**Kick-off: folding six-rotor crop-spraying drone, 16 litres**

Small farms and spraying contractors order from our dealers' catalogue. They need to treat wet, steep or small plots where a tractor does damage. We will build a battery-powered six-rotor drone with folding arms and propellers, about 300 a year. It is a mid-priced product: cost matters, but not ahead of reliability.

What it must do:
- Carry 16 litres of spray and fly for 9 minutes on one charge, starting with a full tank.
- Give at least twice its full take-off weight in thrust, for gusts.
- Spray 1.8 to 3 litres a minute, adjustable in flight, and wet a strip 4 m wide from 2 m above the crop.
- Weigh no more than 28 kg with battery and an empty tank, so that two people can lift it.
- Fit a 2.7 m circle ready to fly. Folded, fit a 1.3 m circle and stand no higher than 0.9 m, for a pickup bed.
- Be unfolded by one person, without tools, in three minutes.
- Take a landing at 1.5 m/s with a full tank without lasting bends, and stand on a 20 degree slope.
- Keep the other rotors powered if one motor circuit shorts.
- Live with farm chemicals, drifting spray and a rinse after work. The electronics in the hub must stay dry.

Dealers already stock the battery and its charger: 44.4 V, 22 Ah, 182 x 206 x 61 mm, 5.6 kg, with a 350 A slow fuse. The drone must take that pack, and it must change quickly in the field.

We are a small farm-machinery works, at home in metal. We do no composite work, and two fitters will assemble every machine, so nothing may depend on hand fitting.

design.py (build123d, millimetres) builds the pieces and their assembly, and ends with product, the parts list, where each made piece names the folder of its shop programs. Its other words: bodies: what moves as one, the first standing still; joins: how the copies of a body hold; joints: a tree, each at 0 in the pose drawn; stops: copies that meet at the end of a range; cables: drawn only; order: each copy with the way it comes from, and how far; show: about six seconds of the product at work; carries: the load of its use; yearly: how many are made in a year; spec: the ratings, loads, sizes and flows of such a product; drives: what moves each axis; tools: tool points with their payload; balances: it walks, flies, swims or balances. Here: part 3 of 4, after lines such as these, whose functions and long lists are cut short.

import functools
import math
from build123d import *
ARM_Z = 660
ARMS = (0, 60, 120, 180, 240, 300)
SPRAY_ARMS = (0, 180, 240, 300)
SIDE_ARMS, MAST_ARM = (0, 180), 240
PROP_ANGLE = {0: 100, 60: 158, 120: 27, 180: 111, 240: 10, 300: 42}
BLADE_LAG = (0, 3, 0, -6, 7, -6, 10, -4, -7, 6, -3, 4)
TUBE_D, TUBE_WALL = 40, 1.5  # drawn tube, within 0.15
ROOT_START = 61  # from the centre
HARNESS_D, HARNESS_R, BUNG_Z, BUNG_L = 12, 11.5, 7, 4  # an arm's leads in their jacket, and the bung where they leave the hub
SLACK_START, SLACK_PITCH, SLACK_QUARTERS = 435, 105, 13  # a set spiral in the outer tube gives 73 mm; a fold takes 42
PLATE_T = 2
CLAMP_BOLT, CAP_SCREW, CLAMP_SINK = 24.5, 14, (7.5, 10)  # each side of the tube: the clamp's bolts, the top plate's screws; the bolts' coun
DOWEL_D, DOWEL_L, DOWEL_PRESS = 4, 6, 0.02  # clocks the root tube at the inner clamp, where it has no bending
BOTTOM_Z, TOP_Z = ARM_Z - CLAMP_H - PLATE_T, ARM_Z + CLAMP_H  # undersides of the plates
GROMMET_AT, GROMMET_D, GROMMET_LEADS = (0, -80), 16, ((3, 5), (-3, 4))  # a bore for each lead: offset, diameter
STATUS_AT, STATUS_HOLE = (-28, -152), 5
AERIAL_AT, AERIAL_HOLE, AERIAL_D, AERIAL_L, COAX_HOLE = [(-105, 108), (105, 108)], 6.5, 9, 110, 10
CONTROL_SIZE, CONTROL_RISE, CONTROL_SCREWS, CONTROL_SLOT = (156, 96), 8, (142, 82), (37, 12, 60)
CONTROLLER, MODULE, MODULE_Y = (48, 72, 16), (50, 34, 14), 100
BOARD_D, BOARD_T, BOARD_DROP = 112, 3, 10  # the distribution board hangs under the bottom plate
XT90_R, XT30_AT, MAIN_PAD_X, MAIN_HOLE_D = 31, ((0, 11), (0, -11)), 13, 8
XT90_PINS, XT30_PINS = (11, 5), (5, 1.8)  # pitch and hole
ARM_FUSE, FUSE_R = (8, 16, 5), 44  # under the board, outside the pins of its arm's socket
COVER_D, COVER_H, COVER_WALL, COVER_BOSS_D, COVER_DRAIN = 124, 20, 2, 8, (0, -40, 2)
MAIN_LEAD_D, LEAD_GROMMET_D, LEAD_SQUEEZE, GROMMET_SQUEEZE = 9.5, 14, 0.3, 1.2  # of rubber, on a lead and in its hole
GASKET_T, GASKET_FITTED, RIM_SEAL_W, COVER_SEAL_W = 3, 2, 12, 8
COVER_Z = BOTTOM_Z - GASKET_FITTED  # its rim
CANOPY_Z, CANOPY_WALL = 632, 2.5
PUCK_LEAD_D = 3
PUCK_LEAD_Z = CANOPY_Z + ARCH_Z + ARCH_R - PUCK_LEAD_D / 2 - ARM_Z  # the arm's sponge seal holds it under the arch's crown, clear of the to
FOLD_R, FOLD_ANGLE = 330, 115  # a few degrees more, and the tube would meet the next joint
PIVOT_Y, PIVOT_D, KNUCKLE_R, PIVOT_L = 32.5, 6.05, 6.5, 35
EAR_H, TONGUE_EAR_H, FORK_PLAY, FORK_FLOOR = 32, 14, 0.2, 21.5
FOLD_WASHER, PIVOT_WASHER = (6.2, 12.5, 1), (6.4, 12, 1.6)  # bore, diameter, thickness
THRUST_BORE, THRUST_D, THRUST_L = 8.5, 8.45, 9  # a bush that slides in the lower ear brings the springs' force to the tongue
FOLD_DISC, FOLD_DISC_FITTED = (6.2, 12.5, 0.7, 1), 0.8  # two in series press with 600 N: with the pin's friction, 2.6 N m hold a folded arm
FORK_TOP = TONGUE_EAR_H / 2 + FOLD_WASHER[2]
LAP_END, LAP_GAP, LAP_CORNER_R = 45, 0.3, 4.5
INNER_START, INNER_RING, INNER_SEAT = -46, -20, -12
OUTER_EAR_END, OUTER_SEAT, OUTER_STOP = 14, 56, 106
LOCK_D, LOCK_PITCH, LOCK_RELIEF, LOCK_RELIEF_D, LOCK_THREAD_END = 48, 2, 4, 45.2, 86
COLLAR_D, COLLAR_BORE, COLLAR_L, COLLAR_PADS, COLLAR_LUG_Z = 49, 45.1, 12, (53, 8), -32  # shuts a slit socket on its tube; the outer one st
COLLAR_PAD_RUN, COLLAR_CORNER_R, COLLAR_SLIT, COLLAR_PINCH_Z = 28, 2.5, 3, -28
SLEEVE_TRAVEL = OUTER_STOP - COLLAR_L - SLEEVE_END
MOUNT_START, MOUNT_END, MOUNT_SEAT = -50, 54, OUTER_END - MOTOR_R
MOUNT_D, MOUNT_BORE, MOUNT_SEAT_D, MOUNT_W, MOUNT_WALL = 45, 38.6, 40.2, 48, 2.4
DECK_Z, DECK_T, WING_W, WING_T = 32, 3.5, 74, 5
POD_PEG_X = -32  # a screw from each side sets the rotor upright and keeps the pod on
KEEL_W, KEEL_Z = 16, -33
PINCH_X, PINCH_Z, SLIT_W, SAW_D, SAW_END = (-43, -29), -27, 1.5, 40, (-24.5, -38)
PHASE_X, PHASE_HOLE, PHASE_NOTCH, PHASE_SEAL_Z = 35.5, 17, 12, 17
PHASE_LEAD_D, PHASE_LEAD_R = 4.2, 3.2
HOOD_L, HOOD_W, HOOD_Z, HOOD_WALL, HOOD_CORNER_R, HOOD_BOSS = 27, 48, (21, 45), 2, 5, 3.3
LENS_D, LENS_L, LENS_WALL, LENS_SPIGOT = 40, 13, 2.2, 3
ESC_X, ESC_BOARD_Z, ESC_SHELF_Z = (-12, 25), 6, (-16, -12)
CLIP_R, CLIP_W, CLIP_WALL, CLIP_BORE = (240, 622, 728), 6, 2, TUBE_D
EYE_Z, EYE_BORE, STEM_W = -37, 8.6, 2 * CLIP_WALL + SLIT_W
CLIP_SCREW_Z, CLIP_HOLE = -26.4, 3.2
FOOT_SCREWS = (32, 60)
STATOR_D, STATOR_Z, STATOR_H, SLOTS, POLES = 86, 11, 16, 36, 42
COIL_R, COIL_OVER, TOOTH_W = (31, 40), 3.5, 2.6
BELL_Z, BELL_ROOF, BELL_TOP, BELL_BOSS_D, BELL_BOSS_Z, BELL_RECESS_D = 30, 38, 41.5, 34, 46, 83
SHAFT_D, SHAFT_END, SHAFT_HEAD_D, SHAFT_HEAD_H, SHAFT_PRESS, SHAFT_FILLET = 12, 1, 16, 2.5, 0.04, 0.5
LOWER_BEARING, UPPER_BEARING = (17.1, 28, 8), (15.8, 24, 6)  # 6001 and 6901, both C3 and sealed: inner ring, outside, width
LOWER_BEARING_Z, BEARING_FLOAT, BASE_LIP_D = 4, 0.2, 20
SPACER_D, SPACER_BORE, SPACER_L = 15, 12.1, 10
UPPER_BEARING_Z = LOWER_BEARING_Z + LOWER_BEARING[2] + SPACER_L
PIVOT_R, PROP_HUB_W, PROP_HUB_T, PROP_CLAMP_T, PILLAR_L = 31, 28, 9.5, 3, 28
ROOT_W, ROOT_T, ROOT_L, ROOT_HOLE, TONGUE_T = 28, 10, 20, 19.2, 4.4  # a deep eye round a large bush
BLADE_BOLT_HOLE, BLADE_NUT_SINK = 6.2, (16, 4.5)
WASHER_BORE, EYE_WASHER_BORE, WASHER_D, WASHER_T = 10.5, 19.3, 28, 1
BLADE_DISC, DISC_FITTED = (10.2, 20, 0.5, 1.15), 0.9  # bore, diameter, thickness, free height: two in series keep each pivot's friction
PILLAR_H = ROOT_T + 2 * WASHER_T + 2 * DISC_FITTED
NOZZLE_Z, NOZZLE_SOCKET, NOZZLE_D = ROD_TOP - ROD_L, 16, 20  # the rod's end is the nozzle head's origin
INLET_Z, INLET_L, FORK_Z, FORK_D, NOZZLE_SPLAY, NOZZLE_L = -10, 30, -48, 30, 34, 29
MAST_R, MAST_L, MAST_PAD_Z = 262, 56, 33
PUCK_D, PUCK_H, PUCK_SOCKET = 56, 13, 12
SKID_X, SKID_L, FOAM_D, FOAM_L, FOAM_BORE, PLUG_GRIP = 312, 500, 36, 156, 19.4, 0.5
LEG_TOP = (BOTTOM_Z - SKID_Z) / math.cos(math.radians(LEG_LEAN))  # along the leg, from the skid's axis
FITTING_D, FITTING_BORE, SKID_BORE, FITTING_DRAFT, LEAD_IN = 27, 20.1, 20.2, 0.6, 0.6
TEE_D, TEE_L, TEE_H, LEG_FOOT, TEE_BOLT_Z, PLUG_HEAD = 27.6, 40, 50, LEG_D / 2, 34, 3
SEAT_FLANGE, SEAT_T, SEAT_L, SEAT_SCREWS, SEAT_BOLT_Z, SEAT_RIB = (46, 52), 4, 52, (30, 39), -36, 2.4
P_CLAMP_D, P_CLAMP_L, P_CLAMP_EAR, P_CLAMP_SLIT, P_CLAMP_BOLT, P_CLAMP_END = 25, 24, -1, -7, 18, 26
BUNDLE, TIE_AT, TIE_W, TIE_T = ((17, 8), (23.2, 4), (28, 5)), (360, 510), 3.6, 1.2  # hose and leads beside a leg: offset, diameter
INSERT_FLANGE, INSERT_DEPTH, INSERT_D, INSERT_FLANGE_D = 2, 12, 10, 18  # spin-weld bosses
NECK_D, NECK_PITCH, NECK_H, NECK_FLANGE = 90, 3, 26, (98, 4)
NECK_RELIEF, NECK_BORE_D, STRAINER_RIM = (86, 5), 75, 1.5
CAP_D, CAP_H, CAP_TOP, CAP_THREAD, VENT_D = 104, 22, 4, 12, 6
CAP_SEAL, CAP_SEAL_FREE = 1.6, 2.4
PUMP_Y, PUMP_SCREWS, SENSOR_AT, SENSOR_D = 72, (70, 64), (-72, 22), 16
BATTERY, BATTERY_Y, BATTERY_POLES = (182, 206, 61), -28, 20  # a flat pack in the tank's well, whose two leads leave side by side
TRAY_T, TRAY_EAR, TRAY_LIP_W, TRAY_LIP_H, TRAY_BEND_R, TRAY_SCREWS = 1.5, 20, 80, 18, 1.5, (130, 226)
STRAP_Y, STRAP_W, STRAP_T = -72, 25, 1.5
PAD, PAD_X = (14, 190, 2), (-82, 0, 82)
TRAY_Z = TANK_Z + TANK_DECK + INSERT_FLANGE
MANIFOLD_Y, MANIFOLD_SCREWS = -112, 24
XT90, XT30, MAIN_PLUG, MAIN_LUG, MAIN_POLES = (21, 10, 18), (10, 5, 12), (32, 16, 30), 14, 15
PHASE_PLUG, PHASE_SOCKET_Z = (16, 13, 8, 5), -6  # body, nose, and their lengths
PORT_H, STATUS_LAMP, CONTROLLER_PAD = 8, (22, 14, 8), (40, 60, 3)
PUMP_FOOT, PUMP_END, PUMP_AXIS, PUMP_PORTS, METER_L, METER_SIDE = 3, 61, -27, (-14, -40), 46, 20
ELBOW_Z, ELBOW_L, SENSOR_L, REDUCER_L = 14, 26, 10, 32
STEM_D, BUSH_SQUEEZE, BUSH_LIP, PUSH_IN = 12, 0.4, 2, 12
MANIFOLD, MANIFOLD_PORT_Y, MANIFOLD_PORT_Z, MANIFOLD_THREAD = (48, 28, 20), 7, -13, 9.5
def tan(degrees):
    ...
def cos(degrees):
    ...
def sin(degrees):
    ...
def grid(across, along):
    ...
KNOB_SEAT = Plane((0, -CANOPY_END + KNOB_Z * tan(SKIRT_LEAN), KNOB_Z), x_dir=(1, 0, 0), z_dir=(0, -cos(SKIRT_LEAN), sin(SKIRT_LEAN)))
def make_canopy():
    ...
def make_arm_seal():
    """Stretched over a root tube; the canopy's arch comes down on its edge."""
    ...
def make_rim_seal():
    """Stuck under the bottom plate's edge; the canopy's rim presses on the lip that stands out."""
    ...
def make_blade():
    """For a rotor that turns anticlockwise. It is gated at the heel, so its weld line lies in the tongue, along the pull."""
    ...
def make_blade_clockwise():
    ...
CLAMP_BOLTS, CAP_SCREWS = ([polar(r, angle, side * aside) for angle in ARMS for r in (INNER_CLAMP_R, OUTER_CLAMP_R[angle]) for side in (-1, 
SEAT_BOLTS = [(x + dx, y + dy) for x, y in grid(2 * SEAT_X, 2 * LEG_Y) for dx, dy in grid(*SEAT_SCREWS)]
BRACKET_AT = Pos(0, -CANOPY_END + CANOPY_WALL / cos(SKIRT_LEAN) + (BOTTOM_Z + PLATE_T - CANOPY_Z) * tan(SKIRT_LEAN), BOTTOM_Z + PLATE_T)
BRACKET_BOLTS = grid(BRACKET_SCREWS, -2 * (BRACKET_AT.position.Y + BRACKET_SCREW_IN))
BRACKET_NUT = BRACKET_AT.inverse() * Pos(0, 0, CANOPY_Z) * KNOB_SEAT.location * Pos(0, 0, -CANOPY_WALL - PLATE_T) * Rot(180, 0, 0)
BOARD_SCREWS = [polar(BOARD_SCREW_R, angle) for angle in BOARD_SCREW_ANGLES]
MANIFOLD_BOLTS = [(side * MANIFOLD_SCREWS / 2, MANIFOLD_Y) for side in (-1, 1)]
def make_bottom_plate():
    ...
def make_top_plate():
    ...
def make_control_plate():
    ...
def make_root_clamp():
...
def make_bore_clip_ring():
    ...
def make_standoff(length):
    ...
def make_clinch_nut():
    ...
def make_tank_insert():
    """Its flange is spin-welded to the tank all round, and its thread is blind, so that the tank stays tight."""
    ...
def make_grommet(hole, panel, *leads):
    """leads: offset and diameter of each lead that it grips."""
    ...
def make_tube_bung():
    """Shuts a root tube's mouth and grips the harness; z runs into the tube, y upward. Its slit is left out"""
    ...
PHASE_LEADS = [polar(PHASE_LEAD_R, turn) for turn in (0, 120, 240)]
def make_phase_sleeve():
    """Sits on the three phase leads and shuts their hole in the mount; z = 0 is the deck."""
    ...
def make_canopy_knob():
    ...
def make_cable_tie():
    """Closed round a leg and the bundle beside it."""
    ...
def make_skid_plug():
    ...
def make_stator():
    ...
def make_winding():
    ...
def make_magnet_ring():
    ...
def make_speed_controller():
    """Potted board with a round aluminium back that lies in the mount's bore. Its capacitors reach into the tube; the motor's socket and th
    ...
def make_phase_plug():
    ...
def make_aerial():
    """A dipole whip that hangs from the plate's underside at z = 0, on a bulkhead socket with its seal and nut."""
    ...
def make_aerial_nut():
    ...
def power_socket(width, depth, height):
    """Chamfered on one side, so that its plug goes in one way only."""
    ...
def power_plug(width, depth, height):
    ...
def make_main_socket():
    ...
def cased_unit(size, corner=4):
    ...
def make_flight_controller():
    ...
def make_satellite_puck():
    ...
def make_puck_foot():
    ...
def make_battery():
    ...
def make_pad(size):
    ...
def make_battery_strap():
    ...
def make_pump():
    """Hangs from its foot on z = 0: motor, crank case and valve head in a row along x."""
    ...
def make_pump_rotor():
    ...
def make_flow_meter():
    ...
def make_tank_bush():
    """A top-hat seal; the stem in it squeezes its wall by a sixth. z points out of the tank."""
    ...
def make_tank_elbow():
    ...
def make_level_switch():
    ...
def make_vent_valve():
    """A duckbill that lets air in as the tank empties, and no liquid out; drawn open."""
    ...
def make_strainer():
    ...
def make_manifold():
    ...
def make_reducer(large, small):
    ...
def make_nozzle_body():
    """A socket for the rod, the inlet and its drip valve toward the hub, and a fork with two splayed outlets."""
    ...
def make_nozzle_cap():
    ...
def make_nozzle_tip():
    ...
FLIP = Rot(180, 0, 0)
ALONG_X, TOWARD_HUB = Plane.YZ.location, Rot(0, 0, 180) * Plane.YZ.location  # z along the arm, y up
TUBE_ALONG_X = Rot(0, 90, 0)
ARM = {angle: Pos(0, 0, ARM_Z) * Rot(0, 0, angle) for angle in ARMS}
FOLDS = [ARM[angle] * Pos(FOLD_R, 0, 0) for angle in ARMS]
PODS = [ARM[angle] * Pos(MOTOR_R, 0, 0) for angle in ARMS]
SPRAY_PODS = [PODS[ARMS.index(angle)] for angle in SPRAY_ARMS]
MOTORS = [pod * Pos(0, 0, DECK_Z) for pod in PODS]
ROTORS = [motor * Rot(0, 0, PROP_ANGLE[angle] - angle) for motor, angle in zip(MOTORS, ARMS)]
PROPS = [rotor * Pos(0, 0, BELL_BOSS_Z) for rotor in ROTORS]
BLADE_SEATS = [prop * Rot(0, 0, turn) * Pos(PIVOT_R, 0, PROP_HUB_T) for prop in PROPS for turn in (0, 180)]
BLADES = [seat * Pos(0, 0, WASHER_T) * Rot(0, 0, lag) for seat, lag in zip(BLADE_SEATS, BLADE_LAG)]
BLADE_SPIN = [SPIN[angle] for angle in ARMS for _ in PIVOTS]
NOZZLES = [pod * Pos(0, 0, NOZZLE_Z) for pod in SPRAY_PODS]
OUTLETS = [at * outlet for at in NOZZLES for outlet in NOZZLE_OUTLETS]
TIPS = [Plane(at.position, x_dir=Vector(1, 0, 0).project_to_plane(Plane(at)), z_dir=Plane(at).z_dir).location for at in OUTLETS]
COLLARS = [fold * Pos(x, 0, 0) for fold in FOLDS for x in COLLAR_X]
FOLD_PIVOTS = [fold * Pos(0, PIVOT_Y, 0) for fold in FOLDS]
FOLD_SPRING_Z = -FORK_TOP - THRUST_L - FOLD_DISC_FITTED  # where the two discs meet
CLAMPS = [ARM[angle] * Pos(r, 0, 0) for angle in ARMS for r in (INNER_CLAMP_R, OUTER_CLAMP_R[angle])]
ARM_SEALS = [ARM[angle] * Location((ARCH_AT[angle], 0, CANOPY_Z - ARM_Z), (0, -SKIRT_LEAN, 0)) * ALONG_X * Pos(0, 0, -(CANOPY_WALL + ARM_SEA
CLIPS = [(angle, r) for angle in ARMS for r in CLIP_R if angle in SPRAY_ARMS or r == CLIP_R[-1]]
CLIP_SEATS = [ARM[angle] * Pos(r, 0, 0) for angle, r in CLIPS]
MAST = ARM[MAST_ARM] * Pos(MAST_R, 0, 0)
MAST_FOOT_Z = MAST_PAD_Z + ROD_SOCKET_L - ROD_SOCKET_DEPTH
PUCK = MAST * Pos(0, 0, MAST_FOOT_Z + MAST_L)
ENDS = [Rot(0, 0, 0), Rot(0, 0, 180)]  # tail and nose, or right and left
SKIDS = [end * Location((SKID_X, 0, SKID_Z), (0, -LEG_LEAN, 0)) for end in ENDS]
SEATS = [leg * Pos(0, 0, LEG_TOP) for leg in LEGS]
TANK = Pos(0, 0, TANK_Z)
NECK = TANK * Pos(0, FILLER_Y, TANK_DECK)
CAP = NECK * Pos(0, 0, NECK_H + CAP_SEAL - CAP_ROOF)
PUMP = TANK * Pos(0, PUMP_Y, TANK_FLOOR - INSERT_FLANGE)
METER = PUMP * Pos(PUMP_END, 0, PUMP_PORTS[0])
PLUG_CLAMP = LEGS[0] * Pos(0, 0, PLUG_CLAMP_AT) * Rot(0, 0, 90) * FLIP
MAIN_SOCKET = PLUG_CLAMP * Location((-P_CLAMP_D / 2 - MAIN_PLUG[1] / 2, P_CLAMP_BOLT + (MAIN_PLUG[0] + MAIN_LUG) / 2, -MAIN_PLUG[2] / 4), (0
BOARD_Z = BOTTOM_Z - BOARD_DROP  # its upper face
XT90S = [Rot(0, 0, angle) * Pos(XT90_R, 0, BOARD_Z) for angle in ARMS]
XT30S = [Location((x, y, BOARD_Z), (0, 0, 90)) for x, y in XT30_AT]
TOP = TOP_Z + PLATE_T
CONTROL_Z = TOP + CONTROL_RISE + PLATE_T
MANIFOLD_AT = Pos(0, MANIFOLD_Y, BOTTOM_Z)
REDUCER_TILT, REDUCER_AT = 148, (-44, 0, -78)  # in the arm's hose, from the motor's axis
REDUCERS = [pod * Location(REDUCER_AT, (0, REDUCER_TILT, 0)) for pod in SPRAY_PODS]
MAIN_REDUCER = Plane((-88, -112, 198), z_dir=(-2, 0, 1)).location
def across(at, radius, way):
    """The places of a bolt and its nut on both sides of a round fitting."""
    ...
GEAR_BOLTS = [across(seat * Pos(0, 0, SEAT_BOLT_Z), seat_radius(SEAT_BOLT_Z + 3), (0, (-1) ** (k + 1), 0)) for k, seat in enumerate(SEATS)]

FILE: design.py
GEAR_BOLTS += [across(leg * Pos(0, 0, TEE_BOLT_Z), FITTING_D / 2, (0, (-1) ** (k + 1), 0)) for k, leg in enumerate(LEGS)]
GEAR_BOLTS += [across(leg, TEE_D / 2, (1, 0, 0)) for leg in LEGS]
CLIP_SCREWS = [across(at * Pos(0, 0, CLIP_SCREW_Z), STEM_W / 2, (0, 1, 0)) for at in CLIP_SEATS]
NOZZLE_SCREWS = [across(at * Pos(0, 0, NOZZLE_SOCKET / 2), NOZZLE_D / 2, (0, 1, 0)) for at in NOZZLES]
COLLAR_PEGS = [place for at in COLLARS for place in across(at, COLLAR_PADS[0] / 2, (0, 1, 0))]
POD_PEGS = [place for pod in PODS for place in across(pod * Pos(POD_PEG_X, 0, 0), MOUNT_W / 2, (0, 1, 0))]

if __name__ == "__main__":
    root_clamp, root_tube, outer_tube, inner_hinge, outer_hinge, sleeve = make_root_clamp(), make_root_tube(), make_outer_tube(), make_inner_hinge(), make_outer_hinge(), make_lock_sleeve()
    mount, hood, lamp_cover, controller, clip = make_motor_mount(), make_mount_hood(), make_lamp_cover(), make_speed_controller(), make_hose_clip()
    base, stator, winding, magnets, rotor_ring, bell, shaft, spacer = make_motor_base(), make_stator(), make_winding(), make_magnet_ring(), make_rotor_ring(), make_bell_cap(), make_motor_shaft(), make_shaft_spacer()
    lower_inner, upper_inner = (ring(SHAFT_D, inner, width) for inner, d, width in (LOWER_BEARING, UPPER_BEARING))
    lower_outer, upper_outer = (ring(inner + 0.6, d, width) for inner, d, width in (LOWER_BEARING, UPPER_BEARING))
    shaft_circlip, bore_circlip, washer, disc_spring = make_shaft_clip_ring(), make_bore_clip_ring(), ring(WASHER_BORE, WASHER_D, WASHER_T), make_disc_spring(*BLADE_DISC)
    prop_hub, prop_clamp, blade, blade_clockwise, blade_bush, eye_washer = make_prop_hub(), make_prop_clamp(), make_blade(), make_blade_clockwise(), make_blade_bush(), ring(EYE_WASHER_BORE, WASHER_D, WASHER_T)
    rod_socket, rod, nozzle_body, nozzle_cap, nozzle_tip, reducer = make_rod_socket(), make_drop_rod(), make_nozzle_body(), make_nozzle_cap(), make_nozzle_tip(), make_reducer(8, 6)
    leg, seat, tee, skid, foam, skid_plug, leg_clamp = make_leg(), make_leg_seat(), make_skid_tee(), make_skid(), make_skid_sleeve(), make_skid_plug(), make_leg_clamp()
    bracket, clinch_nut, knob, short_standoff, long_standoff = make_canopy_bracket(), make_clinch_nut(), make_canopy_knob(), make_standoff(CONTROL_RISE), make_standoff(BOARD_DROP)
    xt90_socket, xt90_plug, xt30_socket, xt30_plug, arm_fuse = power_socket(*XT90), power_plug(*XT90), power_socket(*XT30), power_plug(*XT30), cased_unit(ARM_FUSE, 1)
    insert, pad, tie, cross_bar, cross_tube = make_tank_insert(), make_pad(PAD), make_cable_tie(), make_cross_bar(), make_cross_tube()
    lead_grommet, phase_sleeve, phase_plug, bung = make_grommet(LEAD_GROMMET_D, COVER_WALL, (0, MAIN_LEAD_D)), make_phase_sleeve(), make_phase_plug(), make_tube_bung()
    root_cap, dowel, arm_seal, aerial, aerial_nut, collar = make_root_cap(), make_dowel(), make_arm_seal(), make_aerial(), make_aerial_nut(), make_socket_collar()
    pivot_bolt, fold_washer, thrust_bush, fold_spring, pivot_washer = make_pivot_bolt(), ring(*FOLD_WASHER), make_thrust_bush(), make_disc_spring(*FOLD_DISC), ring(*PIVOT_WASHER)
    assembly = Compound(children=[
        Pos(0, 0, BOTTOM_Z) * make_bottom_plate(),  # Bottom plate-1
        Pos(0, 0, TOP_Z) * make_top_plate(),  # Top plate-1
        *[at * FLIP * root_clamp for at in CLAMPS],  # Root clamp
        *[at * root_cap for at in CLAMPS],  # Root cap
        *[at * Pos(0, 0, TUBE_WALL - TUBE_D / 2 - DOWEL_L) * dowel for at in CLAMPS[::2]],  # Root dowel
        *[Pos(x, y, TOP_Z - CLAMP_SINK[1]) * cap_screw(4, 25) for x, y in CLAMP_BOLTS],  # Clamp bolt
        *[at * button_screw(4, 10) for at in [Pos(x, y, BOTTOM_Z) * FLIP for x, y in CLAMP_BOLTS] + [Pos(x, y, TOP) for x, y in CAP_SCREWS]],  # Plate screw
        Pos(0, 0, BOTTOM_Z - GASKET_T) * make_rim_seal(),  # Rim seal-1
        *[at * arm_seal for at in ARM_SEALS],  # Arm seal
        *[ARM[a] * Pos(ROOT_START, 0, 0) * ALONG_X * bung for a in ARMS],  # Tube bung
        Pos(0, 0, CANOPY_Z) * make_canopy(),  # Canopy-1
        *[end * BRACKET_AT * bracket for end in ENDS],  # Canopy bracket
        *[end * BRACKET_AT * BRACKET_NUT * clinch_nut for end in ENDS],  # Clinch nut
        *[end * Pos(0, 0, CANOPY_Z) * KNOB_SEAT.location * knob for end in ENDS],  # Canopy knob
        *[Pos(x, y, BOTTOM_Z + 2 * PLATE_T) * cap_screw(4, 10) for x, y in BRACKET_BOLTS],  # Bracket screw
        *[Pos(x, y, BOTTOM_Z) * FLIP * lock_nut(4) for x, y in BRACKET_BOLTS],  # Bracket nut
        Pos(0, 0, BOARD_Z - BOARD_T) * make_power_board(),  # Power board-1
        *[Pos(x, y, BOARD_Z) * long_standoff for x, y in BOARD_SCREWS],  # Board standoff
        *[Pos(x, y, BOTTOM_Z + PLATE_T) * button_screw(3, 6) for x, y in BOARD_SCREWS],  # Board screw
        Pos(0, 0, COVER_Z) * make_belly_cover(),  # Belly cover-1
        Pos(0, 0, BOTTOM_Z - GASKET_T) * make_cover_seal(),  # Cover seal-1
        *[Pos(x, y, COVER_Z - COVER_H) * FLIP * button_screw(3, 16) for x, y in BOARD_SCREWS],  # Cover screw
        *[Rot(0, 0, angle) * Pos(FUSE_R, 0, BOARD_Z - BOARD_T) * FLIP * arm_fuse for angle in ARMS],  # Arm fuse
        *[at * xt90_socket for at in XT90S],  # Arm socket
        *[at * Pos(0, 0, XT90[2]) * xt90_plug for at in XT90S],  # Arm plug
        *[at * xt30_socket for at in XT30S],  # Small socket
        *[at * Pos(0, 0, XT30[2]) * xt30_plug for at in XT30S],  # Small plug
        Pos(*GROMMET_AT, BOTTOM_Z) * make_grommet(GROMMET_D, PLATE_T, *GROMMET_LEADS),  # Grommet-1
        *[Pos(x, 0, COVER_Z - COVER_H) * lead_grommet for x in (-MAIN_PAD_X, MAIN_PAD_X)],  # Lead grommet
        *[Pos(x, y, TOP) * short_standoff for x, y in grid(*CONTROL_SCREWS)],  # Control standoff
        *[Pos(x, y, z) * side * button_screw(3, 5) for z, side in ((TOP_Z, FLIP), (CONTROL_Z, Pos())) for x, y in grid(*CONTROL_SCREWS)],  # Control screw
        Pos(0, 0, CONTROL_Z - PLATE_T) * make_control_plate(),  # Control plate-1
        Pos(0, 0, CONTROL_Z) * make_pad(CONTROLLER_PAD),  # Controller pad-1
        Pos(0, 0, CONTROL_Z + CONTROLLER_PAD[2]) * make_flight_controller(),  # Flight controller-1
        Pos(0, MODULE_Y, TOP) * cased_unit(MODULE),  # Power module-1
        Pos(0, -MODULE_Y, TOP) * cased_unit(MODULE),  # Radio receiver-1
        *[Pos(x, y, BOTTOM_Z) * aerial for x, y in AERIAL_AT],  # Aerial
        *[Pos(x, y, BOTTOM_Z + PLATE_T) * aerial_nut for x, y in AERIAL_AT],  # Aerial nut
        Pos(*STATUS_AT, BOTTOM_Z) * FLIP * cased_unit(STATUS_LAMP),  # Status lamp-1
        MAST * make_mast_clamp(),  # Mast clamp-1
        MAST * Pos(0, 0, MAST_FOOT_Z) * make_mast_tube(),  # Mast tube-1
        PUCK * make_puck_foot(),  # Puck foot-1
        PUCK * make_satellite_puck(),  # Satellite puck-1
        *[ARM[a] * Pos(ROOT_START, 0, 0) * TUBE_ALONG_X * root_tube for a in ARMS],  # Root tube
        *[fold * inner_hinge for fold in FOLDS],  # Inner hinge
        *[fold * outer_hinge for fold in FOLDS],  # Outer hinge
        *[fold * sleeve for fold in FOLDS],  # Lock sleeve
        *[at * Pos(0, 0, EAR_H / 2 - PIVOT_L) * pivot_bolt for at in FOLD_PIVOTS],  # Pivot bolt
        *[at * Pos(0, 0, z) * fold_washer for at in FOLD_PIVOTS for z in (TONGUE_EAR_H / 2, -FORK_TOP)],  # Fold washer
        *[at * Pos(0, 0, -FORK_TOP - THRUST_L) * thrust_bush for at in FOLD_PIVOTS],  # Thrust bush
        *[at * Pos(0, 0, FOLD_SPRING_Z) * side * Pos(0, 0, -FOLD_DISC[3]) * fold_spring for at in FOLD_PIVOTS for side in (FLIP, Pos())],  # Fold spring
        *[at * Pos(0, 0, FOLD_SPRING_Z - FOLD_DISC_FITTED) * FLIP * pivot_washer for at in FOLD_PIVOTS],  # Pivot washer
        *[at * Pos(0, 0, FOLD_SPRING_Z - FOLD_DISC_FITTED - PIVOT_WASHER[2]) * FLIP * lock_nut(5) for at in FOLD_PIVOTS],  # Pivot nut
        *[at * collar for at in COLLARS],  # Socket collar
        *[at * Location((0, KEEL_W / 2, COLLAR_PINCH_Z), (-90, 0, 0)) * cap_screw(4, 16) for at in COLLARS],  # Collar screw
        *[at * button_screw(4, 8) for at in COLLAR_PEGS],  # Peg screw
        *[fold * Pos(OUTER_SEAT, 0, 0) * TUBE_ALONG_X * outer_tube for fold in FOLDS],  # Outer tube
        *[at * clip for at in CLIP_SEATS],  # Hose clip
        *[head * button_screw(3, 10) for head, nut in CLIP_SCREWS],  # Clip screw
        *[nut * lock_nut(3) for head, nut in CLIP_SCREWS],  # Clip nut
        *[pod * mount for pod in PODS],  # Motor mount
        *[at * Location((0, KEEL_W / 2, PINCH_Z), (-90, 0, 0)) * cap_screw(4, 16) for at in [pod * Pos(x, 0, 0) for pod in PODS for x in PINCH_X] + [MAST]],  # Pinch screw
        *[pod * controller for pod in PODS],  # Speed controller
        *[motor * Pos(PHASE_X, 0, 0) * phase_sleeve for motor in MOTORS],  # Phase sleeve
        *[pod * Pos(PHASE_X, 0, PHASE_SOCKET_Z) * phase_plug for pod in PODS],  # Phase plug
        *[at * button_screw(4, 6) for at in POD_PEGS],  # Pod screw
        *[pod * Pos(MOUNT_START, 0, 0) * TOWARD_HUB * hood for pod in PODS],  # Mount hood
        *[pod * Pos(MOUNT_START, 0, 0) * TOWARD_HUB * Pos(x, y, HOOD_L) * cap_screw(3, 35) for pod in PODS for x, y in PORTS],  # Hood screw
        *[pod * Pos(MOUNT_END, 0, 0) * ALONG_X * lamp_cover for pod in PODS],  # Lamp cover
        *[pod * Pos(MOUNT_END, 0, 0) * ALONG_X * Pos(x, y, LENS_WALL) * button_screw(3, 8) for pod in PODS for x, y in PORTS],  # Lamp screw
        *[motor * base for motor in MOTORS],  # Motor base
        *[motor * Pos(x, y, -WING_T) * FLIP * cap_screw(4, 10) for motor in MOTORS for x, y in grid(*FOOT_SCREWS)],  # Motor screw

        *[motor * stator for motor in MOTORS],  # Stator
        *[motor * winding for motor in MOTORS],  # Winding
        *[motor * Pos(0, 0, LOWER_BEARING_Z) * lower_outer for motor in MOTORS],  # Lower bearing outer ring
        *[motor * Pos(0, 0, LOWER_BEARING_Z) * lower_inner for motor in MOTORS],  # Lower bearing inner ring
        *[motor * Pos(0, 0, UPPER_BEARING_Z) * upper_outer for motor in MOTORS],  # Upper bearing outer ring
        *[motor * Pos(0, 0, UPPER_BEARING_Z) * upper_inner for motor in MOTORS],  # Upper bearing inner ring
        *[motor * Pos(0, 0, LOWER_BEARING_Z - BORE_CLIP_T) * bore_circlip for motor in MOTORS],  # Bore circlip
        *[motor * Pos(0, 0, LOWER_BEARING_Z - SHAFT_CLIP_T) * shaft_circlip for motor in MOTORS],  # Shaft circlip
        *[motor * Pos(0, 0, z - SPACER_L) * spacer for motor in MOTORS for z in (UPPER_BEARING_Z, BELL_ROOF)],  # Shaft spacer
        *[rotor * shaft for rotor in ROTORS],  # Motor shaft
        *[rotor * bell for rotor in ROTORS],  # Bell cap
        *[rotor * rotor_ring for rotor in ROTORS],  # Rotor ring
        *[rotor * magnets for rotor in ROTORS],  # Magnet ring
        *[prop * prop_hub for prop in PROPS],  # Propeller hub
        *[prop * Pos(0, 0, PROP_HUB_T + PILLAR_H) * prop_clamp for prop in PROPS],  # Propeller clamp
        *[prop * Pos(x, y, PROP_HUB_T + PILLAR_H + PROP_CLAMP_T) * button_screw(3, 35) for prop in PROPS for x, y in PROP_SCREWS],  # Propeller screw
        *[at * eye_washer for at in BLADE_SEATS],  # Eye washer
        *[at * Pos(0, 0, WASHER_T + ROOT_T) * washer for at in BLADE_SEATS],  # Blade washer
        *[at * Pos(0, 0, PILLAR_H - DISC_FITTED) * side * disc_spring for at in BLADE_SEATS for side in (FLIP, Pos())],  # Disc spring
        *[at * blade_bush for at in BLADE_SEATS],  # Blade bush
        *[at * Pos(0, 0, PILLAR_H + PROP_CLAMP_T) * button_screw(6, 30) for at in BLADE_SEATS],  # Blade screw
        *[at * Pos(0, 0, BLADE_NUT_SINK[1] - PROP_HUB_T) * FLIP * lock_nut(6) for at in BLADE_SEATS],  # Blade nut
        *[at * blade for at, spin in zip(BLADES, BLADE_SPIN) if spin > 0],  # Blade
        *[at * blade_clockwise for at, spin in zip(BLADES, BLADE_SPIN) if spin < 0],  # Clockwise blade
        *[at * rod_socket for at in [pod * Pos(0, 0, KEEL_Z) for pod in SPRAY_PODS] + [MAST * Pos(0, 0, MAST_PAD_Z) * FLIP]],  # Rod socket
        *[at * rod for at in NOZZLES],  # Drop rod
        *[at * nozzle_body for at in NOZZLES],  # Nozzle body
        *[at * nozzle_cap for at in OUTLETS],  # Nozzle cap
        *[at * nozzle_tip for at in TIPS],  # Nozzle tip
        *[head * button_screw(3, 25) for head, nut in NOZZLE_SCREWS],  # Nozzle screw
        *[nut * lock_nut(3) for head, nut in NOZZLE_SCREWS],  # Nozzle nut
        *[at * reducer for at in REDUCERS],  # Hose reducer
        *[at * seat for at in SEATS],  # Leg seat
        *[Pos(x, y, BOTTOM_Z + PLATE_T) * button_screw(4, 12) for x, y in SEAT_BOLTS],  # Seat screw
        *[Pos(x, y, BOTTOM_Z - SEAT_T) * FLIP * lock_nut(4) for x, y in SEAT_BOLTS],  # Seat nut
        *[at * Pos(0, 0, LEG_FOOT) * leg for at in LEGS],  # Leg
        *[at * tee for at in LEGS],  # Skid tee
        *[at * Location((0, -SKID_TUBE_L / 2, 0), (-90, 0, 0)) * skid for at in SKIDS],  # Skid
        *[at * Rot(turn, 0, 0) * Pos(0, 0, SKID_L / 2 - FOAM_L) * foam for at in SKIDS for turn in (90, -90)],  # Skid sleeve
        *[at * Rot(turn, 0, 0) * Pos(0, 0, SKID_TUBE_L / 2) * skid_plug for at in SKIDS for turn in (90, -90)],  # Skid plug
        *[head * button_screw(4, 35) for head, nut in GEAR_BOLTS],  # Gear bolt
        *[nut * lock_nut(4) for head, nut in GEAR_BOLTS],  # Gear nut
        *[at * leg_clamp for at in TANK_CLAMPS + [PLUG_CLAMP]],  # Leg clamp
        *[at * ON_FLAT * Pos(0, 0, P_CLAMP_D / 2 + P_CLAMP_EAR) * button_screw(5, 20) for at in TANK_CLAMPS + [PLUG_CLAMP]],  # Leg clamp screw
        *[LEGS[3] * Pos(0, 0, z) * tie for z in TIE_AT],  # Cable tie
        MAIN_SOCKET * make_main_socket(),  # Main socket-1
        MAIN_SOCKET * Pos(0, 0, MAIN_PLUG[2]) * power_plug(*MAIN_PLUG),  # Main plug-1
        TANK * make_tank(),  # Tank-1
        *[at * cross_tube for at in CROSS_BARS],  # Cross tube
        *[at * cross_bar for at in CROSS_BARS],  # Cross bar
        *[TANK * at * insert for at in TRAY_INSERTS + PUMP_INSERTS],  # Tank insert
        NECK * make_filler_neck(),  # Filler neck-1
        NECK * Pos(0, 0, NECK_H - STRAINER_RIM) * make_strainer(),  # Strainer-1
        CAP * Pos(0, 0, CAP_ROOF - CAP_SEAL_FREE) * ring(NECK_BORE_D, NECK_D + 0.6, CAP_SEAL_FREE),  # Cap seal-1
        CAP * make_filler_cap(),  # Filler cap-1
        CAP * Pos(0, 0, CAP_H) * make_vent_valve(),  # Vent valve-1
        Pos(0, BATTERY_Y, TRAY_Z) * make_battery_tray(),  # Battery tray-1
        *[TANK * at * Pos(0, 0, INSERT_FLANGE + TRAY_T) * button_screw(4, 8) for at in TRAY_INSERTS],  # Tray screw
        *[Pos(x, BATTERY_Y, TRAY_Z + TRAY_T) * pad for x in PAD_X],  # Battery pad
        Pos(0, BATTERY_Y, TRAY_Z + TRAY_T + PAD[2]) * make_battery(),  # Battery-1
        Pos(0, STRAP_Y, TRAY_Z - STRAP_T) * make_battery_strap(),  # Battery strap-1
        PUMP * make_pump(),  # Pump-1
        PUMP * Pos(0, 0, PUMP_AXIS) * make_pump_rotor(),  # Pump rotor-1
        *[TANK * at * Pos(0, 0, INSERT_FLANGE + PUMP_FOOT) * cap_screw(4, 10) for at in PUMP_INSERTS],  # Pump screw
        METER * make_flow_meter(),  # Flow meter-1
        TANK * OUTLET * make_tank_bush(),  # Outlet bush-1
        TANK * SENSOR * make_tank_bush(),  # Switch bush-1
        TANK * OUTLET * make_tank_elbow(),  # Tank elbow-1
        TANK * SENSOR * make_level_switch(),  # Level switch-1
        MAIN_REDUCER * make_reducer(12, 8),  # Main reducer-1
        MANIFOLD_AT * make_manifold(),  # Manifold-1
        *[Pos(x, y, BOTTOM_Z + PLATE_T) * button_screw(4, 10) for x, y in MANIFOLD_BOLTS],  # Manifold screw
    ])




def spot(place, x=0, y=0, z=0):
    return (place * Pos(x, y, z)).position


def way(place, x=0, y=0, z=0):
    return spot(place, x, y, z) - place.position


def run(body, *corners, radius):
    """Points and headings of a lead that follows a line of corners, each rounded as widely as radius and its room allow."""
    corners = [Vector(corner) for corner in corners]
    legs = [b - a for a, b in zip(corners, corners[1:])]
    wants = [0, *(radius * tan(a.get_angle(b) / 2) for a, b in zip(legs, legs[1:])), 0]
    room = [min(1, 0.95 * leg.length / max(a + b, 1e-6)) for leg, a, b in zip(legs, wants, wants[1:])]
    points = [(corners[0], legs[0])]
    for k in range(1, len(legs)):
        back, before, after = wants[k] * min(room[k - 1], room[k]), legs[k - 1].normalized(), legs[k].normalized()
        points += [(corners[k] - before * back, before), (corners[k] + after * back, after)]
    return [[body, list(at), list(heading.normalized())] for at, heading in points + [(corners[-1], legs[-1])]]


def lead(d, finish, *stretches):
    """stretches: (body, corner, corner, ...), one for each body that the lead lies on."""
    return {"d": d, "finish": finish, "through": [point for stretch in stretches for point in run(*stretch, radius=4 * d)]}


RED, BLACK, GREY, HOSE = "red rubber", "black rubber", "grey rubber", "#e4e2da plastic"
PORT_X, SLOT_X, PORT_AT = CONTROLLER[0] / 2 - 2, CONTROL_SLOT[0], CONTROL_Z + CONTROLLER_PAD[2] + PORT_H


def from_controller(side, y, down_to):
    return (side * PORT_X, y, PORT_AT), (side * SLOT_X, y, PORT_AT), (side * SLOT_X, y, down_to)


def arm_leads(k, angle):
    arm, pod, outer = ARM[angle], PODS[k], f"arm {k + 1}"
    plug_top, pin = BOARD_Z + 1.5 * XT90[2] - ARM_Z, XT90_PINS[0] / 2

    def through_arm(d, finish, y, z, *corners):
        """On from these corners in the hub, through the bung, across the fold on the pivot's side, and round the spiral to the speed controller."""
        shifted, beside_pivot = arm * Pos(0, y, z), lambda r: spot(arm, r, HARNESS_R + y, z)
        in_root = (spot(shifted, ROOT_START + 50, 0, BUNG_Z), beside_pivot(ROOT_START + 150), beside_pivot(FOLD_R + INNER_START))
        cable = lead(d, finish, ("frame", *corners, *in_root), (outer, beside_pivot(FOLD_R + LAP_END), beside_pivot(FOLD_R + OUTER_SEAT)))
        for quarter in range(SLACK_QUARTERS + 1):
            at = shifted * Pos(SLACK_START + SLACK_PITCH * quarter / 4, 0, 0) * Rot(90 * quarter, 0, 0)
            cable["through"].append([outer, list(spot(at, y=HARNESS_R)), list(way(at, SLACK_PITCH / math.tau, 0, HARNESS_R * (0 < quarter < SLACK_QUARTERS)).normalized())])
        cable["through"].append([outer, list(spot(pod, ESC_X[0], y, z + HARNESS_R)), list(way(pod, x=1))])
        return cable

    mouth = lambda y, z: spot(arm, ROOT_START - 2, y, BUNG_Z + z)
    leads = [through_arm(5.3, colour, side * 2.7, -0.5, spot(arm, XT90_R, side * pin, plug_top), spot(arm, XT90_R, side * pin, BUNG_Z - 0.5), mouth(side * 2.7, -0.5)) for side, colour in ((1, RED), (-1, BLACK))]
    side, y = math.copysign(1, cos(angle)), 24 * round(sin(angle))
    leads.append(through_arm(2.5, GREY, 0, 3.5, *from_controller(side, y, ARM_Z + BUNG_Z + 7), spot(arm, ROOT_START - 12, 0, BUNG_Z + 3.5)))
    leads.append(through_arm(HARNESS_D, BLACK, 0, 0, mouth(0, 0)))  # the jacket round these three
    for (x, y), colour in zip(PHASE_LEADS, (RED, "yellow rubber", BLACK)):
        leads.append(lead(PHASE_LEAD_D, colour, (outer, spot(pod, PHASE_X + x, y, PHASE_SOCKET_Z + PHASE_PLUG[2]), spot(pod, PHASE_X + x, y, DECK_Z + STATOR_Z - COIL_OVER))))
    return leads


def arm_hoses(angle, reducer, nozzle):
    arm, outer, side = ARM[angle], f"arm {ARMS.index(angle) + 1}", math.copysign(1, cos(angle))
    y, z = MANIFOLD_Y + MANIFOLD_PORT_Y * (1 if angle in (0, 180) else -1), BOTTOM_Z + MANIFOLD_PORT_Z
    joins = [(side * 140, y, z), spot(arm, 180, 0, EYE_Z)] if angle in (0, 180) else [(y / tan(angle), y, z), spot(arm, 190, 0, z - ARM_Z)]
    hanging = (outer, spot(arm, FOLD_R + OUTER_STOP, 0, EYE_Z), spot(reducer, z=(EYE_Z - REDUCER_AT[2]) / cos(REDUCER_TILT)), spot(reducer, z=-2))
    return [
        lead(8, HOSE, ("frame", (side * (MANIFOLD[0] / 2 - PUSH_IN), y, z), *joins, spot(arm, CLIP_R[0] - 20, 0, EYE_Z), spot(arm, CLIP_R[0] + 10, 0, EYE_Z)), hanging),
        lead(6, HOSE, (outer, spot(reducer, z=2), spot(reducer, z=REDUCER_L / 2 + 16), spot(nozzle, -INLET_L - 34, 0, INLET_Z), spot(nozzle, 12 - INLET_L, 0, INLET_Z)))]


def down_the_leg(k):
    """The k-th of the bundle beside the left rear leg, from under the hub to below the tank's belt."""
    aside = BUNDLE[k][0]
    return spot(LEGS[3], 0, -aside, LEG_TOP - 90), spot(LEGS[3], 0, -aside, 300)


def main_leads(side, colour):
    y, height = side * MAIN_POLES / 2, MAIN_PLUG[2]
    mouth, tail = spot(MAIN_SOCKET, 0, y, 1.5 * height), spot(MAIN_SOCKET, 0, y, 0)
    low, high = COVER_Z - COVER_H - 34, TRAY_Z + 40
    on_line = lambda start, z: start + way(MAIN_SOCKET, z=1) * ((z - start.Z) / way(MAIN_SOCKET, z=1).Z)
    return [
        lead(MAIN_LEAD_D, colour, ("frame", (BATTERY[0] / 2, mouth.Y + (side - 1) * BATTERY_POLES / 2, high), on_line(mouth, high), mouth)),
        lead(MAIN_LEAD_D, colour, ("frame", tail, on_line(tail, low + 15 - 6 * side), (62 + 8 * side, tail.Y, low + 6 - 6 * side), (side * MAIN_PAD_X, 0, low), (side * MAIN_PAD_X, 0, BOARD_Z - BOARD_T)))]


SMALL_PLUG_TOP = BOARD_Z + 1.5 * XT30[2]
PUMP_LEAD_Y, LOOM_Y = (GROMMET_AT[1] + y for y, d in GROMMET_LEADS)
PUMP_TAIL = lambda y, z: (spot(PUMP, -PUMP_END - 50, y, PUMP_AXIS + z), spot(PUMP, -PUMP_END, y, PUMP_AXIS + z))
CABLES = [cable for k, angle in enumerate(ARMS) for cable in arm_leads(k, angle)]
CABLES += [hose for angle, reducer, nozzle in zip(SPRAY_ARMS, REDUCERS, NOZZLES) for hose in arm_hoses(angle, reducer, nozzle)]
CABLES += main_leads(1, RED) + main_leads(-1, BLACK) + [
    # board to power module; signals and 5 V between the flight controller and each of power module and radio receiver
    lead(4, RED, ("frame", (*XT30_AT[0], SMALL_PLUG_TOP), (*XT30_AT[0], TOP + 4), (0, MODULE_Y - MODULE[1] / 2, TOP + 4))),
    *[lead(3, colour, ("frame", (x, end * (MODULE_Y - MODULE[1] / 2), TOP + 8), (x, end * 72, TOP + 8), (x, end * 52, PORT_AT), (x, end * CONTROLLER[1] / 2, PORT_AT))) for end in (1, -1) for x, colour in ((12, GREY), (17, RED))],
    # radio receiver to its two aerials
    *[lead(2.5, BLACK, ("frame", (math.copysign(MODULE[0] / 2, x), -MODULE_Y, TOP + 7), (0.85 * x, -MODULE_Y, TOP + 7), (x, y, TOP + 7), (x, y, BOTTOM_Z + PLATE_T + 7))) for x, y in AERIAL_AT],
    # satellite puck and status lamp to flight controller
    lead(PUCK_LEAD_D, BLACK, ("frame", spot(PUCK, -PUCK_D / 2 + 8, 0, -1.5), spot(ARM[MAST_ARM], MAST_R - PUCK_D / 2 + 8, 0, PUCK_LEAD_Z), spot(ARM[MAST_ARM], 105, 0, PUCK_LEAD_Z), (-12, -56, PORT_AT), (-12, -CONTROLLER[1] / 2, PORT_AT))),
    lead(2.5, GREY, ("frame", *from_controller(-1, -16, ARM_Z + 18), (0, -40, ARM_Z + 18), (0, -100, ARM_Z + 18), (*STATUS_AT, ARM_Z + 18), (*STATUS_AT, BOTTOM_Z))),
    # the pump's supply and its signal loom, through the grommet and down the left rear leg
    lead(5, BLACK, ("frame", (*XT30_AT[1], SMALL_PLUG_TOP), (*XT30_AT[1], ARM_Z + 1), (0, PUMP_LEAD_Y, ARM_Z + 1), (0, PUMP_LEAD_Y, 596), (-70, -36, 590), *down_the_leg(2), *PUMP_TAIL(-12, -8))),
    lead(4, BLACK, ("frame", *from_controller(1, -16, ARM_Z + 10), (0, -40, ARM_Z + 10), (0, LOOM_Y, ARM_Z + 10), (0, LOOM_Y, 588), (-70, -42, 580), *down_the_leg(1), *PUMP_TAIL(-12, 4))),
    # level switch and flow meter to the two sides of the pump
    lead(2.5, GREY, ("frame", spot(TANK * SENSOR, z=SENSOR_L), spot(TANK * SENSOR, z=SENSOR_L + 28), (-36, SENSOR_AT[1], spot(PUMP, z=PUMP_AXIS).Z), spot(PUMP, 0, -44, PUMP_AXIS), spot(PUMP, 0, -26, PUMP_AXIS))),
    lead(2.5, GREY, ("frame", spot(METER, METER_L / 2 - 2, METER_SIDE), spot(METER, METER_L / 2 - 2, 48), spot(PUMP, 15, 48, PUMP_PORTS[0]), spot(PUMP, 15, 26, PUMP_PORTS[0]))),
    # sump to flow meter, pump to reducer, reducer to manifold
    lead(12, HOSE, ("frame", spot(TANK * OUTLET, ELBOW_L - PUSH_IN, 0, ELBOW_Z), spot(TANK * OUTLET, 82, 0, ELBOW_Z), (104, -50, 240), (172, 6, 250), spot(METER, METER_L + 52), spot(METER, METER_L - PUSH_IN))),
    lead(12, HOSE, ("frame", spot(PUMP, PUMP_END - PUSH_IN, 0, PUMP_PORTS[1]), spot(PUMP, PUMP_END + 66, 0, PUMP_PORTS[1]), (82, -40, 186), spot(MAIN_REDUCER, z=-116), spot(MAIN_REDUCER, z=-2))),
    lead(8, HOSE, ("frame", spot(MAIN_REDUCER, z=2), spot(MAIN_REDUCER, z=90), *down_the_leg(0)[::-1], (-70, -50, 566), (0, MANIFOLD_Y, 566), spot(MANIFOLD_AT, z=PUSH_IN - MANIFOLD[2] - 10))),
]


# ======== Bodies, joints and the order of assembly


def some(name, count, first=1):
    return [f"{name}-{n}" for n in range(first, first + count)]


def share(k, *names, each=1):
    """The copies of these pieces that belong to the k-th arm, leg or blade."""
    return [copy for name in names for copy in some(name, each, k * each + 1)]


def put(copies, side=None, travel=60, **more):
    step = {"put": [copies] if isinstance(copies, str) else copies, **more}
    return step if side is None else {**step, "from": list(Vector(side).normalized()), "travel": travel}


def group(name, *steps):
    return {"group": name, "steps": list(steps)}


def blade_copy(b):
    return f"{'Blade' if BLADE_SPIN[b] > 0 else 'Clockwise blade'}-{BLADE_SPIN[:b + 1].count(BLADE_SPIN[b])}"


def clips_on(angle, outer):
    """Clip, screw and nut of each hose clip on this arm's outer or root tube."""
    return [share(n, "Hose clip", "Clip screw", "Clip nut") for n, (a, r) in enumerate(CLIPS) if a == angle and (r > FOLD_R) == outer]


def fit_clips(angle, outer, travel):
    out, side = way(ARM[angle], x=1), way(ARM[angle], y=1)
    return [step for clip, bolt, nut in clips_on(angle, outer) for step in (put(clip, out, travel), put(bolt, side, 20), put(nut, -side, 10))]


ABOVE, BELOW = (0, 0, 1), (0, 0, -1)
LOCK_TURN = 360 * SLEEVE_TRAVEL / LOCK_PITCH
PILLAR_CORNER = (PIVOT_R - PILLAR_L / 2, PROP_HUB_W / 2)
BLADE_SWING = round(180 - math.degrees(math.atan2(PILLAR_CORNER[1], PILLAR_CORNER[0]) + math.asin(ROOT_W / 2 / math.hypot(*PILLAR_CORNER))), 1)
PARK = [(angle + 90 - PROP_ANGLE[angle] + 90) % 180 - 90 for angle in ARMS]  # turns each propeller across its arm
INWARD = [90 * round(sin(ARMS[b // 2] + 180 - PROP_ANGLE[ARMS[b // 2]] - PARK[b // 2] - 180 * b)) - BLADE_LAG[b] for b in range(12)]
ROTOR_NAMES, FOLD_NAMES, LOCK_NAMES = ([f"{kind} {k + 1}" for k in range(6)] for kind in ("rotor", "fold", "lock"))
BLADE_NAMES = [f"blade {b + 1}" for b in range(12)]
STOWED = {**dict(zip(ROTOR_NAMES, PARK)), **dict(zip(BLADE_NAMES, INWARD)), **dict.fromkeys(LOCK_NAMES, LOCK_TURN)}

bodies, joins, joints, stops, drives, bench, rooting, fitting = {"frame": ["Bottom plate-1"]}, [], [], [], [], [], [], []
for k, angle in enumerate(ARMS):
    n, out, side = k + 1, way(ARM[angle], x=1), way(ARM[angle], y=1)
    one = lambda name: f"{name}-{n}"
    rod = SPRAY_ARMS.index(angle) if angle in SPRAY_ARMS else None
    spraying = [] if rod is None else share(rod, "Rod socket", "Drop rod", "Nozzle body", "Nozzle screw", "Nozzle nut", "Hose reducer") + share(rod, "Nozzle cap", "Nozzle tip", each=2)
    bodies[f"arm {n}"] = (
        share(k, "Outer hinge", "Outer tube", "Pivot bolt", "Thrust bush", "Pivot washer", "Pivot nut", "Motor mount", "Speed controller", "Phase sleeve", "Phase plug", "Mount hood", "Lamp cover", "Motor base", "Stator", "Winding", "Lower bearing outer ring", "Upper bearing outer ring", "Bore circlip")
        + share(k, "Fold washer", "Fold spring", "Pinch screw", "Pod screw", "Hood screw", "Lamp screw", each=2) + share(k, "Motor screw", each=4)
        + share(2 * k + 1, "Socket collar", "Collar screw") + share(2 * k + 1, "Peg screw", each=2) + sum(clips_on(angle, True), []) + spraying)
    bodies[f"sleeve {n}"] = [one("Lock sleeve")]
    bodies[f"bell {n}"] = (
        share(k, "Bell cap", "Rotor ring", "Magnet ring", "Motor shaft", "Shaft circlip", "Lower bearing inner ring", "Upper bearing inner ring", "Propeller hub", "Propeller clamp")
        + share(k, "Shaft spacer", "Blade bush", "Eye washer", "Blade washer", "Blade screw", "Blade nut", each=2) + share(k, "Propeller screw", "Disc spring", each=4))
    joins += [[one(a), one(b), how] for a, b, how in (
        ("Outer tube", "Outer hinge", "glue"), ("Motor mount", "Outer tube", "clamp"), ("Speed controller", "Motor mount", "glue"), ("Phase sleeve", "Motor mount", "press"),
        ("Root tube", "Inner hinge", "glue"), ("Arm seal", "Root tube", "press"), ("Tube bung", "Root tube", "press"),
        ("Stator", "Motor base", "glue"), ("Magnet ring", "Rotor ring", "glue"), ("Rotor ring", "Bell cap", "press"), ("Motor shaft", "Bell cap", "press"),
        ("Lower bearing outer ring", "Motor base", "press"), ("Upper bearing outer ring", "Motor base", "glue"), ("Lower bearing inner ring", "Motor shaft", "press"), ("Upper bearing inner ring", "Motor shaft", "press"),
        ("Arm socket", "Arm plug", "press"), ("Phase plug", "Speed controller", "press"))]
    joins += [[one("Arm socket"), "Power board-1", "solder"], [one("Arm fuse"), "Power board-1", "solder"], [one("Root dowel"), f"Root clamp-{2 * n - 1}", "press"], [f"Socket collar-{2 * n - 1}", one("Inner hinge"), "clamp"], [f"Socket collar-{2 * n}", one("Outer hinge"), "clamp"]]
    joins += [[clip, on, "clamp"] for on, outer in ((one("Root tube"), False), (one("Outer tube"), True)) for clip, _, _ in clips_on(angle, outer)]
    joints += [
        {"name": FOLD_NAMES[k], "type": "hinge", "on": "frame", "moves": f"arm {n}", "at": list(spot(FOLDS[k], y=PIVOT_Y)), "axis": ABOVE, "range": [0, FOLD_ANGLE], "holds_by": [f"Fold washer-{2 * n}", one("Inner hinge")],
         "after": {**STOWED, FOLD_NAMES[k - 5]: 105, FOLD_NAMES[k - 4]: 65}},  # the next two arms make way
        {"name": LOCK_NAMES[k], "type": "screw", "on": f"arm {n}", "moves": f"sleeve {n}", "at": list(FOLDS[k].position), "axis": list(out), "pitch": LOCK_PITCH, "range": [0, LOCK_TURN]},
        {"name": ROTOR_NAMES[k], "type": "hinge", "on": f"arm {n}", "moves": f"bell {n}", "at": list(MOTORS[k].position), "axis": ABOVE}]
    stops += [{"joint": FOLD_NAMES[k], "at": at, "between": [one("Outer hinge"), one("Inner hinge")]} for at in (0, FOLD_ANGLE)]
    stops += [{"joint": LOCK_NAMES[k], "at": LOCK_TURN, "between": [one("Lock sleeve"), f"Socket collar-{2 * n}"]}]
    drives += [{"joint": ROTOR_NAMES[k], "by": [one("Stator"), one("Magnet ring")], "rated": 2.8, "peak": 7, "speed": 24400}]
    for b in (2 * k, 2 * k + 1):
        bodies[BLADE_NAMES[b]], swing = [blade_copy(b)], [round(end - BLADE_LAG[b], 1) for end in (-BLADE_SWING, BLADE_SWING)]
        joints += [{"name": BLADE_NAMES[b], "type": "hinge", "on": f"bell {n}", "moves": BLADE_NAMES[b], "at": list(BLADE_SEATS[b].position), "axis": ABOVE, "range": swing, "holds_by": [f"Blade washer-{b + 1}", blade_copy(b)]}]
        stops += [{"joint": BLADE_NAMES[b], "at": at, "between": [blade_copy(b), one("Propeller hub")]} for at in swing]
    pegs = lambda name, m: [put(f"{name}-{2 * m - 1}", side, 15), put(f"{name}-{2 * m}", -side, 15)]
    shut = lambda m: [*pegs("Peg screw", m), put(f"Collar screw-{m}", side, 25)]
    bench += [
        group(f"socket {n}", put(one("Inner hinge")), put(f"Socket collar-{2 * n - 1}", -out, 20)),
        group(f"root {n}", put(one("Root tube")), put(one("Arm seal"), -out, 130), *fit_clips(angle, False, 90),
              *([put("Mast clamp-1", out, 80), put("Pinch screw-13", side, 25)] if angle == MAST_ARM else []), put(f"@socket {n}", out), *shut(2 * n - 1)),
        group(f"bell {n}", put(one("Bell cap")), put(one("Motor shaft"), ABOVE), put(one("Rotor ring"), BELOW, 30), put(one("Magnet ring"), BELOW, 30)),
        group(f"motor {n}", put(one("Motor base")), put(share(k, "Upper bearing outer ring", "Upper bearing inner ring"), BELOW, 40), put(f"Shaft spacer-{2 * n - 1}", BELOW, 40),
              put(share(k, "Lower bearing outer ring", "Lower bearing inner ring"), BELOW, 30), put(one("Bore circlip"), BELOW, 20), put(share(k, "Stator", "Winding"), ABOVE, 40),
              put(f"Shaft spacer-{2 * n}", ABOVE, 20), put(f"@bell {n}", ABOVE), put(one("Shaft circlip"), BELOW, 20)),
        group(f"pod {n}", put(one("Motor mount")), put(one("Speed controller"), out, 100), put(one("Phase plug"), ABOVE, 50), put(one("Phase sleeve"), ABOVE, 30), put(f"@motor {n}", ABOVE, 30), put(share(k, "Motor screw", each=4), BELOW, 20),
              put(one("Lamp cover"), out, 20), put(share(k, "Lamp screw", each=2), out, 20), put(one("Mount hood"), -out, 20), put(share(k, "Hood screw", each=2), -out, 45)),
        group(f"arm {n}", put(one("Outer hinge")), put(one("Lock sleeve"), out, 100), put(f"Socket collar-{2 * n}", out, 20), put(one("Outer tube"), out), *shut(2 * n), *fit_clips(angle, True, 200),
              put(f"@pod {n}", out, 90), *pegs("Pod screw", n), put(share(k, "Pinch screw", each=2), side, 25)),
        group(f"propeller {n}", put(one("Propeller hub")), put(share(k, "Blade bush", each=2), ABOVE, 20), put(share(k, "Eye washer", each=2), ABOVE, 20), put([blade_copy(2 * k), blade_copy(2 * k + 1)], ABOVE, 30),
              put(share(k, "Blade washer", each=2), ABOVE, 20), *(put([f"Disc spring-{4 * k + m}", f"Disc spring-{4 * k + m + 2}"], ABOVE, 20) for m in (1, 2)),
              put(one("Propeller clamp"), ABOVE, 20), put(share(k, "Blade screw", each=2), ABOVE, 35), put(share(k, "Blade nut", each=2), BELOW, 15))]
    rooting += [put(f"@root {n}", ABOVE, 50), put(share(k, "Root cap", each=2), ABOVE, 30), put(share(k, "Clamp bolt", each=4), ABOVE, 40)]
    fitting += [put(f"@arm {n}", out), put(share(k, "Fold washer", each=2), side, 20), put(one("Thrust bush"), BELOW, 15), put(one("Pivot bolt"), ABOVE, 55),
                *(put(copy, BELOW, 20) for copy in share(k, "Fold spring", each=2) + share(k, "Pivot washer", "Pivot nut"))]
    if rod is not None:
        socket, drop_rod, body, cross_screw, nut, reducer = spraying[:6]
        joins += [[drop_rod, socket, "glue"]]
        fitting += [put(socket, BELOW, 20), put(drop_rod, BELOW, 40), put([body] + spraying[6:], BELOW, 30), put(cross_screw, side, 35), put(nut, -side, 10), put(reducer, side, 30)]

for s, skid in enumerate(SKIDS):
    along, up = way(skid, y=1), way(skid, z=1)
    steps = [put(f"Skid-{s + 1}")]
    for k, end in ((2 * s, -along), (2 * s + 1, along)):
        tee, foam, plug, leg, clamp = share(k, "Skid tee", "Skid sleeve", "Skid plug", "Leg", "Leg clamp")
        steps += [put(tee, end, 220), put(f"Gear bolt-{k + 9}", way(skid, x=1), 45), put(f"Gear nut-{k + 9}", way(skid, x=-1), 15), put(leg, up), put(f"Gear bolt-{k + 5}", end, 45), put(f"Gear nut-{k + 5}", -end, 15),
                  put(plug, end, 20), put(foam, end, 170), put(clamp, up, 280)]
        joins += [[foam, f"Skid-{s + 1}", "press"], [plug, f"Skid-{s + 1}", "press"], [clamp, leg, "clamp"]]  # the foam is stretched on; the plug's ribs bend
    if s == 0:
        steps += [put("Leg clamp-5", up, 130), put("Main socket-1", (0, -1, 0), 30), put("Leg clamp screw-5", (0, 1, 0), 30)]
    bench += [group(f"gear {s + 1}", *steps)]
    fitting += [put(f"@gear {s + 1}", -up, 70)]
    fitting += [step for k, end in ((2 * s, -along), (2 * s + 1, along)) for step in (put(f"Gear bolt-{k + 1}", end, 45), put(f"Gear nut-{k + 1}", -end, 15))]

bodies |= {"pump rotor": ["Pump rotor-1"], "cap": ["Filler cap-1", "Cap seal-1", "Vent valve-1"]}
joints += [
    {"name": "pump", "type": "hinge", "on": "frame", "moves": "pump rotor", "at": list(spot(PUMP, z=PUMP_AXIS)), "axis": [1, 0, 0]},
    {"name": "cap", "type": "screw", "on": "frame", "moves": "cap", "at": list(NECK.position), "axis": ABOVE, "pitch": NECK_PITCH, "range": [0, 2160], "comes_out": True}]
drives += [{"joint": "pump", "by": ["Pump-1", "Pump rotor-1"], "rated": 0.2, "peak": 0.4, "speed": 18000}]
joins += [[copy, "Tank-1", "weld"] for copy in some("Tank insert", 8) + ["Filler neck-1"] + some("Cross tube", 2)]  # spin-welded, the tubes with hot gas
joins += [join for n in (1, 2) for join in ([f"Clinch nut-{n}", f"Canopy bracket-{n}", "press"], [f"Small socket-{n}", "Power board-1", "solder"], [f"Small plug-{n}", f"Small socket-{n}", "press"])]
joins += [
    ["Outlet bush-1", "Tank-1", "press"], ["Tank elbow-1", "Outlet bush-1", "press"], ["Switch bush-1", "Tank-1", "press"], ["Vent valve-1", "Filler cap-1", "press"],
    ["Strainer-1", "Filler neck-1", "rests"], ["Grommet-1", "Bottom plate-1", "press"], *([grommet, "Belly cover-1", "press"] for grommet in some("Lead grommet", 2)),
    ["Rim seal-1", "Bottom plate-1", "glue"], ["Cover seal-1", "Bottom plate-1", "glue"], ["Controller pad-1", "Control plate-1", "glue"], ["Flight controller-1", "Controller pad-1", "glue"],
    ["Power module-1", "Top plate-1", "glue"], ["Radio receiver-1", "Top plate-1", "glue"], ["Status lamp-1", "Bottom plate-1", "glue"],  # adhesive pads
    ["Mast clamp-1", f"Root tube-{ARMS.index(MAST_ARM) + 1}", "clamp"], ["Mast tube-1", "Rod socket-5", "glue"], ["Puck foot-1", "Mast tube-1", "glue"],
    ["Leg clamp-5", "Leg-1", "clamp"], ["Main plug-1", "Main socket-1", "press"], *([tie, "Leg-4", "tie"] for tie in some("Cable tie", 2)),
    ["Flow meter-1", "Pump-1", "press"],  # its stem is held by the collet and O-ring of the pump's push-in port
    *([pad, "Battery tray-1", "glue"] for pad in some("Battery pad", 3)), ["Battery strap-1", "Battery tray-1", "tie"], ["Battery strap-1", "Battery-1", "tie"]]  # the strap shuts by hook and loop

bench += [group(f"bracket {n + 1}", put(f"Canopy bracket-{n + 1}"), put(f"Clinch nut-{n + 1}", way(end * BRACKET_AT * BRACKET_NUT, z=1), 10)) for n, end in enumerate(ENDS)]
bench += [
    group("board", put("Power board-1"), put(some("Arm fuse", 6), BELOW, 10), put(some("Arm socket", 6) + some("Small socket", 2), ABOVE, 20)),
    group("cover", put("Belly cover-1"), put(some("Lead grommet", 2), BELOW, 15)),
    group("top", put("Top plate-1"), put(some("Control standoff", 4), ABOVE, 15), put(some("Control screw", 4), BELOW, 15)),
    group("cap", put("Filler cap-1"), put("Cap seal-1", BELOW, 30), put("Vent valve-1", ABOVE, 20)),
    group("tank", put("Tank-1"), put("Filler neck-1", ABOVE, 30), put(some("Cross tube", 2), (1, 0, 0), 360), put(some("Cross bar", 2), (1, 0, 0), 360),
          put(some("Tank insert", 4), ABOVE, 20), put(some("Tank insert", 4, 5), BELOW, 20), put("Outlet bush-1", BELOW, 15), put("Tank elbow-1", BELOW, 20), put(["Level switch-1", "Switch bush-1"], BELOW, 50),
          put("Battery tray-1", ABOVE, 50), put(some("Tray screw", 4), ABOVE, 20), put(some("Battery pad", 3), ABOVE, 30), put(["Pump-1", "Pump rotor-1"], BELOW, 40), put(some("Pump screw", 4), BELOW, 20), put("Flow meter-1", (1, 0, 0), 30))]
